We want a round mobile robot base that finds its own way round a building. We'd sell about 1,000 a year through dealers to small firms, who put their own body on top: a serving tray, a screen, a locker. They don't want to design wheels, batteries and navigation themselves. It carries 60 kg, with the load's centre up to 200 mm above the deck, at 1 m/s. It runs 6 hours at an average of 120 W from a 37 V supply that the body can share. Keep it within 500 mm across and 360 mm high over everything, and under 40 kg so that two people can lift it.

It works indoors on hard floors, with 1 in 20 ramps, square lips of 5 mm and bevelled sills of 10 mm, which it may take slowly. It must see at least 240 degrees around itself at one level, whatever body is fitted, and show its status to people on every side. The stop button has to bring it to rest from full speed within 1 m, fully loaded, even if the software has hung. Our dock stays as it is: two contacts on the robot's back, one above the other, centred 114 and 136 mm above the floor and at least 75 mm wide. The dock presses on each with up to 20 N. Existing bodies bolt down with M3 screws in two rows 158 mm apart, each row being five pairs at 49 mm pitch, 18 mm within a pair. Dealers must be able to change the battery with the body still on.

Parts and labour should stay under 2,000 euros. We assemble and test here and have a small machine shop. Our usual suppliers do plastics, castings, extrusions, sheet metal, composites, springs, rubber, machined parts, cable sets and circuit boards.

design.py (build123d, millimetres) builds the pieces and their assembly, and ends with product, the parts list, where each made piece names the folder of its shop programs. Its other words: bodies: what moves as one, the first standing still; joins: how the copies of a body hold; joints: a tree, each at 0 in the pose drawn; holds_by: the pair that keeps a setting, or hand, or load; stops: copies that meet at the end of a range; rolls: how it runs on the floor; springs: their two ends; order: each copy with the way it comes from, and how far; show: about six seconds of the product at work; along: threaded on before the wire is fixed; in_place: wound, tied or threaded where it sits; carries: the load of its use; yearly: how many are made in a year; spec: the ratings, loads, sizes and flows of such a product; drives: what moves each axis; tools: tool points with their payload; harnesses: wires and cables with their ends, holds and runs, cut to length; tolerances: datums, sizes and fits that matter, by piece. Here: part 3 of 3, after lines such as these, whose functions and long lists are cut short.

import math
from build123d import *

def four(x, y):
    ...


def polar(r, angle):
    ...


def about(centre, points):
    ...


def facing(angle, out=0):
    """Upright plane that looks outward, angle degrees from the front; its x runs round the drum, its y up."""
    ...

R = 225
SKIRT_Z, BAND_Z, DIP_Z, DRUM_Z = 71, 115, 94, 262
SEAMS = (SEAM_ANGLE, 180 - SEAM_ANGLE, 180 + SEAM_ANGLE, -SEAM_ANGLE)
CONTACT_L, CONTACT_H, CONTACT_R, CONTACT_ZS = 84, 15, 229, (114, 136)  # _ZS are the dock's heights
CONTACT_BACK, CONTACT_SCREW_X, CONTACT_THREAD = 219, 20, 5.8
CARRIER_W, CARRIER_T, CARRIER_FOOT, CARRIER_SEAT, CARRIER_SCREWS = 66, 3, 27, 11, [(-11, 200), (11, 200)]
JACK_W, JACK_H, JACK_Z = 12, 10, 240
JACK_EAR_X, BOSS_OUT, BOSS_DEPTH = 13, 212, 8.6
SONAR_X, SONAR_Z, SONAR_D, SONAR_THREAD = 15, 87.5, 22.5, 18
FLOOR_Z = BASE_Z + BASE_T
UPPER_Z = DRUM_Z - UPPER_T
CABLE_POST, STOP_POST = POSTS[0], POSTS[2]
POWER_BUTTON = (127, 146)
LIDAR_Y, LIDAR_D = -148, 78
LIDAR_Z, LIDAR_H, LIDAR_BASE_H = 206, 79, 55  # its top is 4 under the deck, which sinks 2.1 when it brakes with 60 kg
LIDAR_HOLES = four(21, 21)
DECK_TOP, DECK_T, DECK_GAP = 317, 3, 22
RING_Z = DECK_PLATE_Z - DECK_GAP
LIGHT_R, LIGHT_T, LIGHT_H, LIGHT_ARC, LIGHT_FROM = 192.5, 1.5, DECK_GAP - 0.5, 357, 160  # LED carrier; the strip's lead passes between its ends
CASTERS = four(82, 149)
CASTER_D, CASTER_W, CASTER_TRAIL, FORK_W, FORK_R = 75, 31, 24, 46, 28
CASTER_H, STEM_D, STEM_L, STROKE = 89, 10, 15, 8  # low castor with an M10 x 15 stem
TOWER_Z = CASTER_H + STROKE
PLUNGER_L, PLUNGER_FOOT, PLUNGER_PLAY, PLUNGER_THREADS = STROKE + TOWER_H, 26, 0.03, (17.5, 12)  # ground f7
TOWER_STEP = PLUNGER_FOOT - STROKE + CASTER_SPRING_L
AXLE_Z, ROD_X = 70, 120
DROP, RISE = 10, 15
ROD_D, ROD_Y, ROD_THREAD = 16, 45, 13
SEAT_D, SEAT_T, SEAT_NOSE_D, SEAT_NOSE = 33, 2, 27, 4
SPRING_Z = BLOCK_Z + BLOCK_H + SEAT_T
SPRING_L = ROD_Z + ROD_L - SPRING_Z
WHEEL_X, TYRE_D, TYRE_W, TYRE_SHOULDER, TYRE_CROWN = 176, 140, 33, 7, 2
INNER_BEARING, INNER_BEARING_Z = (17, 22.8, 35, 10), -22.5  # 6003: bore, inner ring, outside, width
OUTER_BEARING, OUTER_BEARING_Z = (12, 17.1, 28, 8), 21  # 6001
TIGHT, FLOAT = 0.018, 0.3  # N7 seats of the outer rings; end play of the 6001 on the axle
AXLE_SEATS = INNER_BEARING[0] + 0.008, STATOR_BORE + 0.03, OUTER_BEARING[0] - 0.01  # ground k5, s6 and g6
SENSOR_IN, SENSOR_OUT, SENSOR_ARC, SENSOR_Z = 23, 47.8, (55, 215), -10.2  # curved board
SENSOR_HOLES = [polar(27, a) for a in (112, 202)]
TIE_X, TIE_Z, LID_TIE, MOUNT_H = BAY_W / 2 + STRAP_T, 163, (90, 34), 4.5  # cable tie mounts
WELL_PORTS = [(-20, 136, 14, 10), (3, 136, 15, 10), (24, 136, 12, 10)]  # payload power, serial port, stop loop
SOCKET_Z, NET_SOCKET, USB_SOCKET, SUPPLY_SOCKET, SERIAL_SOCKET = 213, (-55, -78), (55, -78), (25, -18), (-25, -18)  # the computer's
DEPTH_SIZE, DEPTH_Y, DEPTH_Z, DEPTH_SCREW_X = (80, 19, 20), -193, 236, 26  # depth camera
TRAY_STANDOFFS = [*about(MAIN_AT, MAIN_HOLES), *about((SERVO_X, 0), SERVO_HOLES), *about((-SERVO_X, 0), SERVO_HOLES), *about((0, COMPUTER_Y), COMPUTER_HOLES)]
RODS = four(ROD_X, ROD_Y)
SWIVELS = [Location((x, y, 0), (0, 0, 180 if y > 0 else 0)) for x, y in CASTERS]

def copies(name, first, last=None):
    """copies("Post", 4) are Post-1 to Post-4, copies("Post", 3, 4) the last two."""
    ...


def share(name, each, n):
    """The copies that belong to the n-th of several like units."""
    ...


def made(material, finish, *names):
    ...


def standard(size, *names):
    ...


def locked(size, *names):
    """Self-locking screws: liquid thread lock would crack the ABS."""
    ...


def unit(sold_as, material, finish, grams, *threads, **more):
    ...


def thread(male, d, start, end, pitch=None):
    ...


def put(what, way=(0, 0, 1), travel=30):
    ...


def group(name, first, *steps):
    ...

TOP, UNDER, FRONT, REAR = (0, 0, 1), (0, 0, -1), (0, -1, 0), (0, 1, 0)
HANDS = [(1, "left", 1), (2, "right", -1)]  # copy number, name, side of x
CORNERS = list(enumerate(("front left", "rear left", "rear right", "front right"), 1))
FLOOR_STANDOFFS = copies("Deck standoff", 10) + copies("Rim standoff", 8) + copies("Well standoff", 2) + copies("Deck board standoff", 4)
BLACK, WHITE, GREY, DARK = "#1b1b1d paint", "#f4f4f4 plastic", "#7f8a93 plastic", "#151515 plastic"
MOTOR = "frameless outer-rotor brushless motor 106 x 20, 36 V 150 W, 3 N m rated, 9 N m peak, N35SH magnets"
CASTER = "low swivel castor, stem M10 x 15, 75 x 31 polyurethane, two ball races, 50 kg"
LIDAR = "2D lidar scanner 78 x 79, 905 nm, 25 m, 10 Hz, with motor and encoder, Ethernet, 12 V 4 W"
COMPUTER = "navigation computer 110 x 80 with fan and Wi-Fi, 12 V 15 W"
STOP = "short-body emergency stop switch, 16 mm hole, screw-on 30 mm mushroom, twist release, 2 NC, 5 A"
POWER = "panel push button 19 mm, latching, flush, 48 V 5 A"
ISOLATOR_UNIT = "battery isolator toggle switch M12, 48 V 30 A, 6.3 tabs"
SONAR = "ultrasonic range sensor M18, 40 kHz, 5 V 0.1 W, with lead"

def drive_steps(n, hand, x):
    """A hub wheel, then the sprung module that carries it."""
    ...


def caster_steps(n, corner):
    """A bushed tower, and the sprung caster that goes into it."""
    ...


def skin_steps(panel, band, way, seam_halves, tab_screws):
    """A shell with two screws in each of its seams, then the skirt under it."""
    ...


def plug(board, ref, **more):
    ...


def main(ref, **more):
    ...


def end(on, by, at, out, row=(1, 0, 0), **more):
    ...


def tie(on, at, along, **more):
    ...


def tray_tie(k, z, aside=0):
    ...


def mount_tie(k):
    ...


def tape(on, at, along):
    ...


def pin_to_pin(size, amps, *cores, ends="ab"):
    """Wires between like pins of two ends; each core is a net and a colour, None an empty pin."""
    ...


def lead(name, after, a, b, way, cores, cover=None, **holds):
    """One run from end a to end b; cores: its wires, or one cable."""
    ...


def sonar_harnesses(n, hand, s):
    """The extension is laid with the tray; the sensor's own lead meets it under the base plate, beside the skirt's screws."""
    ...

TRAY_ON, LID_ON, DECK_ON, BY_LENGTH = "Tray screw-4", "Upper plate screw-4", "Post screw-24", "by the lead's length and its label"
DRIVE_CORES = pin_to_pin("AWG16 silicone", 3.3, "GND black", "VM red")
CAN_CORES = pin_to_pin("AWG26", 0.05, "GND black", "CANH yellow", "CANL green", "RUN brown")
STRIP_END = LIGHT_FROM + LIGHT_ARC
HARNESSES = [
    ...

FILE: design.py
    {"name": "Contacts", "after": "Contact screw-4",  # each ring goes on with its screw, and lifts the head by 0.8
     "ends": {"plus": end("Contact screw-3", "ring M3", (CONTACT_SCREW_X, CONTACT_BACK - CARRIER_T, CONTACT_ZS[1]), TOP, FRONT),
              "minus": end("Contact screw-1", "ring M3", (CONTACT_SCREW_X, CONTACT_BACK - CARRIER_T, CONTACT_ZS[0]), (-0.5, 0, 0.87), FRONT),
              "board": main("J12", after=TRAY_ON)},
     "holds": {"fork": {"at": [27, 186, 165], "along": [0.2, -0.8, 0.6]}},
     "runs": [["plus", 38, "fork"], ["minus", 60, [12, 208, 140], "fork"], ["fork", 110, [33, 170, 192], [39, 153, 234], "board"]],
     "wires": [["DOCK", "plus.1", "board.1", "AWG18 silicone red", 5], ["GND", "minus.1", "board.2", "AWG18 silicone black", 5]]},
    lead("Left drive supply", TRAY_ON, main("J2", keyed=BY_LENGTH), plug("Servo board-1", "J1"), [120, [36, 28, 236], [66, -6, 206], "tie", 80, [106, -38, 212], [114, -43, 234]],
         DRIVE_CORES, "twisted", tie=tray_tie(0, 195)),
    lead("Right drive supply", TRAY_ON, main("J3", keyed=BY_LENGTH), plug("Servo board-2", "J1"), [150, [-8, 48, 234], [-108, 48, 234]], DRIVE_CORES, "twisted"),
    lead("Left drive bus", TRAY_ON, main("J4", keyed=BY_LENGTH), plug("Servo board-1", "J2"), [105, [65, 26, 220], [118, 46, 222]], CAN_CORES, "twisted"),
    lead("Right drive bus", TRAY_ON, main("J5", keyed=BY_LENGTH), plug("Servo board-2", "J2"), [145, [-60, 5, 218], [-78, -32, 214], [-120, -46, 222]], CAN_CORES, "twisted"),
    lead("Computer supply", TRAY_ON, main("J6"), end("Navigation computer-1", "JST XH 2", (*SUPPLY_SOCKET, SOCKET_Z), REAR), [55, [17, 15, 222]], pin_to_pin("AWG22", 1.5, "+12V red", "GND black")),
    lead("Computer serial", TRAY_ON, main("J7"), end("Navigation computer-1", "JST XH 3", (*SERIAL_SOCKET, SOCKET_Z), REAR), [65, [-25, 24, 222]],
         pin_to_pin("AWG26", 0.01, "GND black", "NAV_TX white", "NAV_RX green"), "twisted"),
    lead("Lidar supply", TRAY_ON, end("Lidar base-1", "lead", (LIDAR_D / 2, LIDAR_Y, LIDAR_Z + 9), (1, 0, 0), REAR, pitch=1.4), main("J8"),
         [120, [70, -128, 214], [78, -92, 201], "front", 72, [73, -22, 199], "middle", 52, [38, 16, 216]], pin_to_pin("AWG24", 0.35, "+12V red", "GND black"), "sleeve",
         front=mount_tie(0), middle=mount_tie(1)),
    lead("Lidar network", TRAY_ON, end("Lidar base-1", "lead", (-LIDAR_D / 2, LIDAR_Y, LIDAR_Z + 9), (-1, 0, 0), REAR),
         end("Navigation computer-1", "RJ45", (*NET_SOCKET, SOCKET_Z), (-1, 0, 0), REAR), [150, [-113, -113, 214]], {"kind": "Cat6", "d": 3.8, "amps": 0.1}),
    lead("Depth camera", TRAY_ON, end("Depth camera-1", "USB-C", (DEPTH_SIZE[0] / 2, DEPTH_Y - DEPTH_SIZE[1] / 2, DEPTH_Z), (1, 0, 0), TOP, exit=REAR),
         end("Navigation computer-1", "USB-A", (*USB_SOCKET, SOCKET_Z), (1, 0, 0), REAR), [150, [70, -145, 228], [98, -100, 216]], {"kind": "USB cable", "d": 3.8, "amps": 0.4}),
    lead("Power switch", LID_ON, end("Power switch-1", "spade 2.8", (*POWER_BUTTON, DRUM_Z - 34), UNDER, pins={k: [POWER_BUTTON[0] + x, POWER_BUTTON[1], DRUM_Z - 34] for k, x in (("1", -4.75), ("3", 4.75))}),
         main("J14"), [120, [116, 134, 202], [80, 92, 232]], pin_to_pin("AWG20 silicone", 3, "SW_IN red", None, "VSW orange")),
    lead("Stop button", "Emergency stop nut-1",
         end("Emergency stop body-1", "solder", (*STOP_POST, RING_Z - 28), UNDER, pins={str(k): [*p, RING_Z - 28] for k, p in enumerate(about(STOP_POST, four(3.5, 3.5)), 1)}),
         main("J15", after=DECK_ON), [70, [-76, 118, 234]], pin_to_pin("AWG24", 0.05, "STOP_A red", "STOP_B orange", "STOP_SENSE white", "GND black")),
    lead("Deck", DECK_ON, main("J16"), plug("Deck board-1", "J1"), [55, "lid", 145, [120, 10, 260], [120, 9, 292], [100, 18, 305], "floor", 95, [25, 70, 296]],
         pin_to_pin("AWG22", 2, "PAYLOAD red", "GND black") + pin_to_pin("AWG24", 0.6, None, None, "+12V yellow", "LIGHT blue", "HOST_TX white", "HOST_RX green", "STOP_B orange", "STOP_C brown"),
         "braid", lid=tie("Tie mount-3", (*LID_TIE, UPPER_Z - MOUNT_H - 2.9), (*polar(1, -40), 0)), floor=tape("Deck floor-1", (68, 32, RING_Z + 3), (-0.9, 0.44, 0))),
    lead("Stop jumper", "Rim screw-8", plug("Deck board-1", "J5"),  # pulled out for a payload's own stop button
         {"by": "splice", "at": [WELL_PORTS[2][0] + 20, WELL_PORTS[2][1], DECK_TOP - 5], "along": [1, 0, 0]}, [23],
         [["STOP_B", "a.1", "b.1", "AWG24 silicone black", 0.05], ["STOP_C>STOP_B", "a.2", "b.1", "AWG24 silicone black", 0.05]]),
    lead("Light", "Deck board screw-4", end("LED strip-1", "lead", (*polar(LIGHT_R + 0.3, STRIP_END), RING_Z + 11), (*polar(1, STRIP_END + 90), 0), TOP, pitch=3), plug("Deck board-1", "J2"),
         [45, [-174, 68, 302], "rim", 92, "middle", 60], pin_to_pin("AWG24", 0.6, "+12V red", "LIGHT black"), "bonded",
         rim=tape("Deck floor-1", (-145, 58, RING_Z + 1.5), (1, 0, 0)), middle=tape("Deck floor-1", (-55, 58, RING_Z + 1.5), (1, 0, 0))),
    lead("Charging socket", "Boss screw-4", end("Charging socket-1", "solder", (0, BOSS_OUT - 8, JACK_Z), FRONT, pitch=6), main("J13", after="@rear panel"), [115, [48, 172, 240]],
         pin_to_pin("AWG18 silicone", 3, "JACK red", "GND black")),
    lead("Dock sensor", "Boss screw-4", plug("Dock board-1", "J1"), main("J11", after="@rear panel"), [85, [-14, 156, 226]],
         pin_to_pin("AWG26", 0.02, "+3V3 red", "GND black", "IR_L white", "IR_M yellow", "IR_R green")),
    *[harness for hand in HANDS for harness in sonar_harnesses(*hand)],
]

product = {
    "name": "Round mobile robot chassis",
    "yearly": 1000,
    "pieces": {
        **made("mild steel S235", BLACK, "Base plate", "Upright", "Upper plate", "Deck floor", "Deck plate", "Light carrier", "Suspension cradle", "Suspension bridge", "Sensor bracket"),
        **made("mild steel S235", "zinc steel", "Battery cover", "Battery gate", "Axle clamp"),
        **made("aluminium 5052-H32", "aluminium", "Electronics tray"),
        **made("aluminium 6061-T6", "black anodised aluminium", "Carriage", "Caster tower"),
        **made("aluminium 6061-T6", BLACK, "Post"),
        **made("aluminium A356", BLACK, "Wheel hub", "Wheel cover"),
        **made("hardened shaft steel", "ground steel", "Guide rod"),
        **made("steel C45", "blackened steel", "Wheel axle"),
        **made("steel C45", "nickel", "Caster plunger"),
        **made("free-cutting steel 11SMnPb30", "blackened steel", "Deck stud"),
        **made("free-cutting steel 11SMnPb30", "zinc steel", "Tray pillar", "Limit post"),
        **made("spring steel", "spring steel", "Suspension spring", "Caster spring"),
        **made("copper", "copper", "Charging contact"),
        **made("acetal (POM)", "white plastic", "Spring seat"),
        **made("rubber NR", "black rubber", "Tyre", "Bump stop", "Rebound stop", "Axle sleeve"),
        **made("foam", "black foam", "Battery pad"),
        **made("PET", "white plastic", "Battery runner"),
        **made("ABS", WHITE, "Front shell", "Rear shell", "Side shell", "Seam cover"),
        **made("ABS", GREY, "Front skirt", "Rear skirt", "Side skirt"),
        **made("ABS", DARK, "Deck well"),
        **made("PA6-GF30 V0", DARK, "Contact carrier"),
        **made("acrylic", DARK, "Camera window"),
        **made("acrylic", "#4a4a4a plastic", "Dock window"),
        **made("acrylic", "#b0f4ff plastic", "Light ring"),  # opal, and cyan only when lit
        **made("FR4", "green", "Main board", "Servo board", "Encoder board", "Dock board", "Deck board"),
        **locked("ISO7380 M3x6", "Encoder screw", "Board screw", "Deck board screw", "Shell screw", "Well screw", "Plug screw"),
        **locked("ISO7380 M3x8", "Sensor screw", "Contact screw", "Wheel cover screw"),
        **locked("ISO7380 M4x8", "Skirt screw", "Carrier screw", "Tower screw"),
        **locked("ISO7380 M4x10", "Post screw"),
        **locked("ISO7380 M5x8", "Battery cover screw", "Tray screw", "Sensor bracket screw"),
        **locked("ISO7380 M5x10", "Upright screw"),
        **locked("ISO7380 M5x12", "Pillar screw", "Limit screw"),
        **locked("ISO7380 M6x12", "Caster screw"),
        **locked("ISO4762 M6x14", "Bracket screw"),
        **locked("ISO4762 M6x20", "Clamp screw"),  # 5 N m
        **locked("ISO10642 M3x8", "Rim screw", "Stud screw"),
        **locked("ISO10642 M4x8", "Deck screw", "Upper plate screw"),
        **standard("ISO2338 5x14", "Dowel pin"),
        **standard("TAPPING 2.9x9.5", "Boss screw"),
        **standard("STANDOFF M3x10", "Tray standoff", "Deck board standoff"),
        **standard("STANDOFF M3x14", "Well standoff"),
        **standard("STANDOFF M3x25", "Rim standoff"),
        **standard("STANDOFF M4x25", "Deck standoff"),
        **{f"Cover bearing {ring} ring": {"bought": "BEARING 6003", "clearance": "C3"} for ring in ("inner", "outer")},  # both rings are pressed
        **standard("BEARING 6001", "Hub bearing inner ring", "Hub bearing outer ring"),
        "Motor stator": unit(MOTOR, "electrical steel", "steel", 480, *[thread(False, 3, (x, -y, SENSOR_Z), (x, -y, SENSOR_Z + 7)) for x, y in SENSOR_HOLES]),
        "Motor winding": unit(MOTOR, "copper", "copper", 220),
        "Motor rotor": unit(MOTOR, "steel", "nickel", 300),
        "Encoder ring": unit("multipole ring magnet 76 x 66 x 4, 56 pairs of 2 mm poles on its face", "ferrite", "dark grey", 17),
        "Stator key": unit("round-ended key 4 x 4 x 10, DIN 6885", "steel C45", "steel", 1.2),
        "Ball bush": unit("linear ball bush 16 x 28 x 70, long, 1230 N", "bearing steel", "ground steel", 145),
        "Rod screw": unit("flanged button head socket screw M6 x 12, with nylon patch", "steel", "zinc steel", 4.4, thread(True, 6, (0, 0, 0), (0, 0, -12))),
        "Lower bush": unit("wrapped composite bush 16 x 18 x 15", "mild steel strip with sintered bronze and PTFE lining", "tin-plated steel", 6),
        "Upper bush": unit("wrapped composite bush 12 x 14 x 10", "mild steel strip with sintered bronze and PTFE lining", "tin-plated steel", 3.1),
        "Caster washer": unit("large washer ISO7093 M6, 18 x 1.6", "mild steel", "zinc steel", 2.8),
        "Caster head": unit(CASTER, "steel", BLACK, 70, thread(True, STEM_D, (0, 0, CASTER_H), (0, 0, CASTER_H + STEM_L))),
        "Caster fork": unit(CASTER, "steel", BLACK, 170),
        "Caster wheel": unit(CASTER, "polyurethane", "black rubber", 120),
        "Battery": unit("lithium-ion battery pack 37 V 20 Ah, with protection board, thermistor and pull strap", "lithium-ion cells", "#1f63c6 plastic", 4200),
        "Pack plug": unit("XT60 panel plug with flange, 30 A", "pa6", "yellow plastic", 7),
        "Gate thumb screw": unit("knurled thumb screw M5 x 8, with collar, head 20 x 11.5", "stainless steel 303", "stainless steel", 15.2, thread(True, 5, (0, 0, 0), (0, 0, -8))),
        "Isolator switch": unit(ISOLATOR_UNIT, "pa6", "black plastic", 28, thread(True, 12, (0, 0, 0), (0, 0, -11), 0.75)),
        "Isolator nut": unit(ISOLATOR_UNIT, "brass", "nickel", 2, thread(False, 12, (0, 0, 0), (0, 0, -2.5), 0.75)),
        "Terminal spacer": unit("round brass spacer 4.75 x 3.2 x 3", "brass", "brass", 0.25),
        "Tray bushing": unit("nylon snap-in cable grommet for a 22 mm hole, bore 19, 2 mm panel", "pa6", "black plastic", 0.8, flexible=True),
        "Base bushing": unit("nylon snap-in cable grommet for a 22 mm hole, bore 19, 6 mm panel", "pa6", "black plastic", 1.1, flexible=True),
        "Lid bushing": unit("nylon snap-in cable grommet for a 19 mm hole, bore 16, 4 mm panel", "pa6", "black plastic", 0.8, flexible=True),
        "Deck bushing": unit("nylon snap-in cable grommet for a 19 mm hole, bore 16, 3 mm panel", "pa6", "black plastic", 0.7, flexible=True),
        "Tie mount": unit("self-adhesive cable tie mount 19 x 19", "pa6", "white plastic", 0.7),
        "Navigation computer": unit(COMPUTER, "aluminium", "dark grey paint", 380),
        "Computer fan": unit(COMPUTER, "pbt", "black plastic", 14),
        "Lidar base": unit(LIDAR, "aluminium", BLACK, 330, *[thread(False, 3, (x, y, 0), (x, y, 7)) for x, y in LIDAR_HOLES]),
        "Lidar window": unit(LIDAR, "PC", DARK, 24),
        "Lidar rotor": unit(LIDAR, "PC", "dark grey plastic", 50),
        "Depth camera": unit("depth camera 80 x 20 x 19, 79 x 63 degrees, USB-C, 5 V 2 W", "aluminium", "dark grey paint", 55,
                             *[thread(False, 3, (x, 0, 0), (x, -7, 0)) for x in (-DEPTH_SCREW_X, DEPTH_SCREW_X)]),
        "Emergency stop body": unit(STOP, "pa6", "black plastic", 10, thread(True, 16, (0, 0, -0.5), (0, 0, -9.5), 1)),
        "Emergency stop head": unit(STOP, "pa6", "#c0181e plastic", 6),
        "Emergency stop nut": unit(STOP, "pa6", "grey plastic", 1, thread(False, 16, (0, 0, 0), (0, 0, -4), 1)),
        "Power switch": unit(POWER, "stainless steel 304", "stainless steel", 22, thread(True, 19, (0, 0, 0), (0, 0, -16), 1)),
        "Power button": unit(POWER, "stainless steel 304", "stainless steel", 3.6),
        "Power switch nut": unit(POWER, "brass", "nickel", 4, thread(False, 19, (0, 0, 0), (0, 0, -3), 1)),
        "Charging socket": unit("DC barrel socket 5.5 x 2.5, flange mount, 48 V 5 A", "pbt", "light grey plastic", 5),
        "Ultrasonic sensor": unit(SONAR, "ABS", "#e4e6e8 plastic", 9, thread(True, SONAR_THREAD, (0, 0, 0), (0, 0, -18), 1)),
        "Ultrasonic nut": unit(SONAR, "pa6", "black plastic", 1, thread(False, SONAR_THREAD, (0, 0, 0), (0, 0, -4), 1)),
        "LED strip": unit("self-adhesive LED strip 10 mm, 60 cyan LEDs a metre, 12 V 7 W, with lead", "polyimide", "white plastic", 20, flexible=True),
    },
    "bodies": {
        "frame": ["Base plate-1"],
        **{f"{hand} carriage": [f"{name}-{n}" for name in ("Carriage", "Axle clamp", "Wheel axle", "Axle sleeve", "Stator key", "Motor stator", "Motor winding", "Encoder board", "Cover bearing inner ring", "Hub bearing inner ring")]
           + share("Ball bush", 2, n) + share("Spring seat", 2, n) + share("Clamp screw", 4, n) + share("Encoder screw", 2, n) for n, hand, x in HANDS},
        **{f"{hand} wheel": [f"{name}-{n}" for name in ("Wheel hub", "Tyre", "Wheel cover", "Motor rotor", "Encoder ring", "Cover bearing outer ring", "Hub bearing outer ring")]
           + share("Wheel cover screw", 6, n) for n, hand, x in HANDS},
        **{f"{corner} plunger": [f"Caster {name}-{n}" for name in ("plunger", "head", "washer", "screw")] for n, corner in CORNERS},
        **{f"{corner} fork": [f"Caster fork-{n}"] for n, corner in CORNERS},
        **{f"{corner} caster": [f"Caster wheel-{n}"] for n, corner in CORNERS},
        "lidar rotor": ["Lidar rotor-1"],
        "stop head": ["Emergency stop head-1"],
        "power button": ["Power button-1"],
    },

    "joins": [
        *[[f"{a}-{n}", f"{b}-{n}", how] for n in (1, 2) for a, b, how in (
            ("Tyre", "Wheel hub", "overmould"), ("Motor rotor", "Wheel hub", "glue"), ("Encoder ring", "Wheel cover", "glue"), ("Motor stator", "Wheel axle", "press"), ("Axle sleeve", "Wheel axle", "press"),
            ("Cover bearing inner ring", "Wheel axle", "press"), ("Cover bearing outer ring", "Wheel cover", "press"), ("Hub bearing outer ring", "Wheel hub", "press"))],
        *[[c, "Electronics tray-1", "press"] for c in copies("Tray standoff", len(TRAY_STANDOFFS))],  # clinched
        *[[c, "Deck floor-1", "press"] for c in FLOOR_STANDOFFS],  # clinched
        *[[f"{stop}-{n}", f"Guide rod-{n}", "press"] for stop in ("Bump stop", "Rebound stop") for n in range(1, 5)],
        *[[f"{bush}-{n}", f"Caster tower-{n}", "press"] for bush in ("Lower bush", "Upper bush") for n, corner in CORNERS],  # sold oversize for an H7 seat
        *[[c, "Base plate-1", "press"] for c in copies("Dowel pin", 4)],
        *[[f"Seam cover-{n}", f"Upright-{n}", "snap"] for n in range(1, 5)],
        *[[c, "Electronics tray-1", "snap"] for c in copies("Tray bushing", 4)],
        *[[c, "Upper plate-1", "snap"] for c in copies("Lid bushing", 2)],
        ["Base bushing-1", "Base plate-1", "snap"],
        ["Deck bushing-1", "Deck floor-1", "snap"],
        ["Light carrier-1", "Deck floor-1", "weld"],  # TIG tacks
        ["LED strip-1", "Light carrier-1", "glue"],  # self-adhesive, as are the runners, the pad and the tie mounts
        *[[c, "Base plate-1", "glue"] for c in copies("Battery runner", 2)],
        ["Battery pad-1", "Battery gate-1", "glue"],
        *[[f"Tie mount-{n}", f"{on}-1", "glue"] for n, on in enumerate(("Battery cover", "Battery cover", "Upper plate", "Electronics tray", "Electronics tray"), 1)],
        ["Camera window-1", "Front shell-1", "glue"],
        ["Dock window-1", "Rear shell-1", "glue"],
    ],
    "joints": [
        *[{"name": f"{hand} suspension", "type": "slide", "on": "frame", "moves": f"{hand} carriage", "at": [x * ROD_X, ROD_Y, AXLE_Z], "axis": [0, 0, 1], "range": [-DROP, RISE]} for n, hand, x in HANDS],
        *[{"name": f"{hand} wheel", "type": "hinge", "on": f"{hand} carriage", "moves": f"{hand} wheel", "at": [x * WHEEL_X, 0, AXLE_Z], "axis": [1, 0, 0]} for n, hand, x in HANDS],
        *[{"name": f"{corner} plunger", "type": "slide", "on": "frame", "moves": f"{corner} plunger", "at": [*CASTERS[n - 1], FLOOR_Z], "axis": [0, 0, 1], "range": [0, STROKE]} for n, corner in CORNERS],
        *[{"name": f"{corner} swivel", "type": "hinge", "on": f"{corner} plunger", "moves": f"{corner} fork", "at": [*CASTERS[n - 1], CASTER_H - 8], "axis": [0, 0, 1]} for n, corner in CORNERS],
        *[{"name": f"{corner} caster", "type": "hinge", "on": f"{corner} fork", "moves": f"{corner} caster", "axis": [1, 0, 0],
           "at": [round(v, 3) for v in (SWIVELS[n - 1] * Pos(0, -CASTER_TRAIL, CASTER_D / 2)).position]} for n, corner in CORNERS],
        {"name": "lidar scan", "type": "hinge", "on": "frame", "moves": "lidar rotor", "at": [0, LIDAR_Y, DRUM_Z + 4], "axis": [0, 0, 1]},
        {"name": "emergency stop", "type": "slide", "on": "frame", "moves": "stop head", "at": [*STOP_POST, DECK_TOP], "axis": [0, 0, -1], "range": [0, 4],
         "holds_by": ["Emergency stop body-1", "Emergency stop head-1"]},  # the head also twists to let go
        {"name": "power button", "type": "slide", "on": "frame", "moves": "power button", "at": [*POWER_BUTTON, DRUM_Z + 3], "axis": [0, 0, -1], "range": [0, 2.5],
         "holds_by": ["Power switch-1", "Power button-1"]},  # latches at one push and lets go at the next
    ],
    "stops": [
        *[{"joint": f"{hand} suspension", "at": -DROP, "between": [f"Carriage-{n}", f"Rebound stop-{2 * n}"]} for n, hand, x in HANDS],
        *[{"joint": f"{hand} suspension", "at": RISE, "between": [f"Axle clamp-{n}", f"Limit post-{n}"]} for n, hand, x in HANDS],
        *[{"joint": f"{corner} plunger", "at": at, "between": [f"Caster {name}-{n}", f"Caster tower-{n}"]} for n, corner in CORNERS for at, name in ((0, "washer"), (STROKE, "head"))],
    ],
    "springs": [
        *[{"copy": f"{name}-{k}", "from": ["frame", [x, y, SPRING_Z + SPRING_L]], "to": ["left carriage" if x > 0 else "right carriage", [x, y, foot]]}
          for name, foot in (("Suspension spring", SPRING_Z), ("Bump stop", SPRING_Z + SEAT_NOSE)) for k, (x, y) in enumerate(RODS, 1)],
        *[{"copy": f"Caster spring-{n}", "from": ["frame", [*CASTERS[n - 1], TOWER_Z + TOWER_STEP]], "to": [f"{corner} plunger", [*CASTERS[n - 1], CASTER_H + PLUNGER_FOOT]]}
          for n, corner in CORNERS],
    ],
    "drives": [
        *[{"joint": f"{hand} wheel", "by": [f"Motor stator-{n}", f"Motor rotor-{n}"], "rated": 3, "peak": 9, "speed": 860} for n, hand, x in HANDS],  # 1 m/s on a worn tyre
        {"joint": "lidar scan", "by": ["Lidar base-1", "Lidar rotor-1"], "rated": 0.01, "peak": 0.03, "speed": 3600},  # the torques are estimates
    ],
    # It also steers and turns on the spot by the difference between its drive wheels
    "rolls": {"along": [0, -1, 0], "wheels": [*[[f"{hand} wheel", f"Tyre-{n}"] for n, hand, x in HANDS], *[[f"{corner} caster", f"Caster wheel-{n}"] for n, corner in CORNERS]]},
    "tools": [{"on": "Deck plate-1", "at": [0, 0, DECK_TOP], "payload_kg": 60}],
    "carries": [{"on": ["Deck plate-1"], "newtons": 590}],
    "order": [
        *[step for hand in HANDS for step in drive_steps(*hand)],
        *[step for corner in CORNERS for step in caster_steps(*corner)],
        group("contact block", "Contact carrier-1", put(copies("Charging contact", 2), REAR), put(copies("Terminal spacer", 2), FRONT, 40), put(copies("Contact screw", 4), FRONT, 40)),
        group("battery bay", "Battery cover-1", *[put(f"Tie mount-{n}", (x, 0, 0)) for n, hand, x in HANDS], put("Pack plug-1", REAR, 40), put(copies("Plug screw", 2), REAR)),
        group("padded gate", "Battery gate-1", put("Battery pad-1", REAR)),
        group("electronics", "Electronics tray-1",
              put(copies("Tray standoff", len(TRAY_STANDOFFS)), UNDER),
              put(copies("Tray bushing", 4) + copies("Tie mount", 4, 5)),
              put(["Main board-1", *copies("Servo board", 2)]),
              put(["Navigation computer-1", "Computer fan-1"]),
              put(copies("Board screw", len(TRAY_STANDOFFS)), TOP, 50)),
        group("sensor head", "Sensor bracket-1",
              put("Depth camera-1", FRONT),
              put(copies("Sensor screw", 5, 6), REAR),
              put(["Lidar base-1", "Lidar rotor-1", "Lidar window-1"], TOP, 50),
              put(copies("Sensor screw", 4), UNDER, 120)),
        group("lid", "Upper plate-1",
              put(copies("Lid bushing", 2), UNDER),
              put(copies("Post", 4)),
              put([*copies("Post screw", 12), "Tie mount-3"], UNDER),
              put(["Power switch-1", "Power button-1"], TOP, 70),
              put("Power switch nut-1", UNDER, 50)),
        group("deck", "Deck floor-1",
              put(FLOOR_STANDOFFS, UNDER),
              put("Light carrier-1"),  # floor, standoffs and carrier are then powder coated as one
              {"put": ["LED strip-1"], "in_place": "wound"},
              put([*copies("Deck stud", 4), "Deck bushing-1"]),
              put(copies("Stud screw", 4), UNDER),
              put("Emergency stop body-1", TOP, 70),
              put("Emergency stop nut-1", UNDER, 40),
              put("Deck board-1"),
              put(copies("Deck board screw", 4))),
        group("front panel", "Front shell-1", put("Camera window-1", FRONT)),
        group("rear panel", "Rear shell-1",
              put("Dock window-1", REAR),
              put(["Dock board-1", "Charging socket-1"], FRONT, 110),
              put(copies("Boss screw", 4), FRONT, 110)),
        group("rear band", "Rear skirt-1", put(copies("Ultrasonic sensor", 2), REAR), put(copies("Ultrasonic nut", 2), FRONT, 110)),
        {"put": ["Base plate-1"]},
        put(copies("Dowel pin", 4), UNDER),
        put([f"@{corner} tower" for n, corner in CORNERS], UNDER, 100),
        put(copies("Tower screw", 12), UNDER),
        put([f"@{corner} leg" for n, corner in CORNERS], UNDER, 100),
        put(copies("Caster washer", 4)),
        put(copies("Caster screw", 4)),
        put(["Isolator switch-1", "Base bushing-1"]),
        put("Isolator nut-1", UNDER, 110),
        put(["@left drive", "@right drive"], UNDER, 200),
        put(copies("Bracket screw", 8), UNDER, 120),
        put(copies("Tray pillar", 4), TOP, 100),
        put(copies("Pillar screw", 4), UNDER, 120),
        put("@contact block"),
        put(copies("Carrier screw", 2), TOP, 50),
        put(copies("Battery runner", 2), TOP, 90),
        put("@battery bay", TOP, 90),
        put(copies("Battery cover screw", 4), TOP, 100),
        put(copies("Upright", 4), TOP, 90),
        put(copies("Upright screw", 8), TOP, 170),
        put("@sensor head", TOP, 160),
        put(copies("Sensor bracket screw", 4), TOP, 190),
        put("Battery-1", FRONT, 320),
        put("@padded gate", FRONT, 140),
        {"put": copies("Gate thumb screw", 2), "path": [[0, 0, 15], [0, -130, 0]]},
        put("@electronics", TOP, 110),
        put(copies("Tray screw", 4), TOP, 100),
        put("@lid", TOP, 80),
        put(copies("Upper plate screw", 4)),
        put("@deck", TOP, 50),
        put(copies("Post screw", 13, 24), TOP, 50),
        put("Emergency stop head-1"),
        put("Deck well-1"),
        put(copies("Well screw", 2)),
        put("Light ring-1", TOP, 40),
        put("Deck plate-1"),
        put(copies("Deck screw", 10) + copies("Rim screw", 8)),
        *skin_steps("@rear panel", "@rear band", REAR, (4, 5), (5, 8)),
        *skin_steps("@front panel", "Front skirt-1", FRONT, (8, 1), (1, 4)),
        *skin_steps("Side shell-1", "Side skirt-1", (1, 0, 0), (2, 3), (9, 10)),
        *skin_steps("Side shell-2", "Side skirt-2", (-1, 0, 0), (6, 7), (11, 12)),
        *[put(f"Seam cover-{n}", facing(a).z_dir) for n, a in enumerate(SEAMS, 1)],
    ],
    "tolerances": {  # the bearings' N7 and k5 seats, as bands on the sizes drawn
        "Wheel cover": {"features": [{"at": [(INNER_BEARING[2] - TIGHT) / 2, 0, INNER_BEARING_Z + INNER_BEARING[3] / 2], "size": "JS7"}]},
        "Wheel hub": {"features": [{"at": [(OUTER_BEARING[2] - TIGHT) / 2, 0, OUTER_BEARING_Z + OUTER_BEARING[3] / 2], "size": "JS7"}]},
        "Wheel axle": {"features": [{"at": [-AXLE_SEATS[0] / 2, 0, INNER_BEARING_Z + INNER_BEARING[3] / 2], "size": "h5"}]},
    },
    "harnesses": HARNESSES,
    "show": [
        {"move": {"power button": 2.5}, "seconds": 0.4},
        {"light": True, "seconds": 0.3},
        {"move": {"roll": 120, "front left swivel": 180, "front right swivel": -180, "lidar scan": 720}, "seconds": 1},
        {"move": {"roll": 300, "front left plunger": STROKE, "front right plunger": STROKE, "lidar scan": 1260}, "seconds": 0.5, "steady": True},
        {"move": {"roll": 450, "front left plunger": 0, "front right plunger": 0, "left suspension": 12, "right suspension": 12, "lidar scan": 1710}, "seconds": 0.5, "steady": True},
        {"move": {"roll": 620, "left suspension": 0, "right suspension": 0, "rear left plunger": STROKE, "rear right plunger": STROKE, "lidar scan": 2160}, "seconds": 0.5, "steady": True},
        {"move": {"roll": 800, "rear left plunger": 0, "rear right plunger": 0, "lidar scan": 2880}, "seconds": 0.8},
        {"move": {"roll": 680, "front left swivel": 0, "front right swivel": 0, "rear left swivel": 180, "rear right swivel": -180, "lidar scan": 3600}, "seconds": 1},
        {"move": {"roll": 0, "lidar scan": 4680}, "seconds": 1.5},
    ],
    "spec": {"size": [2 * R, R + CONTACT_R, DECK_TOP + 0.5], "grams": 35000, "volts": 37, "watts": 120, "run_hours": 6},  # the stop button stands 0.5 proud
}
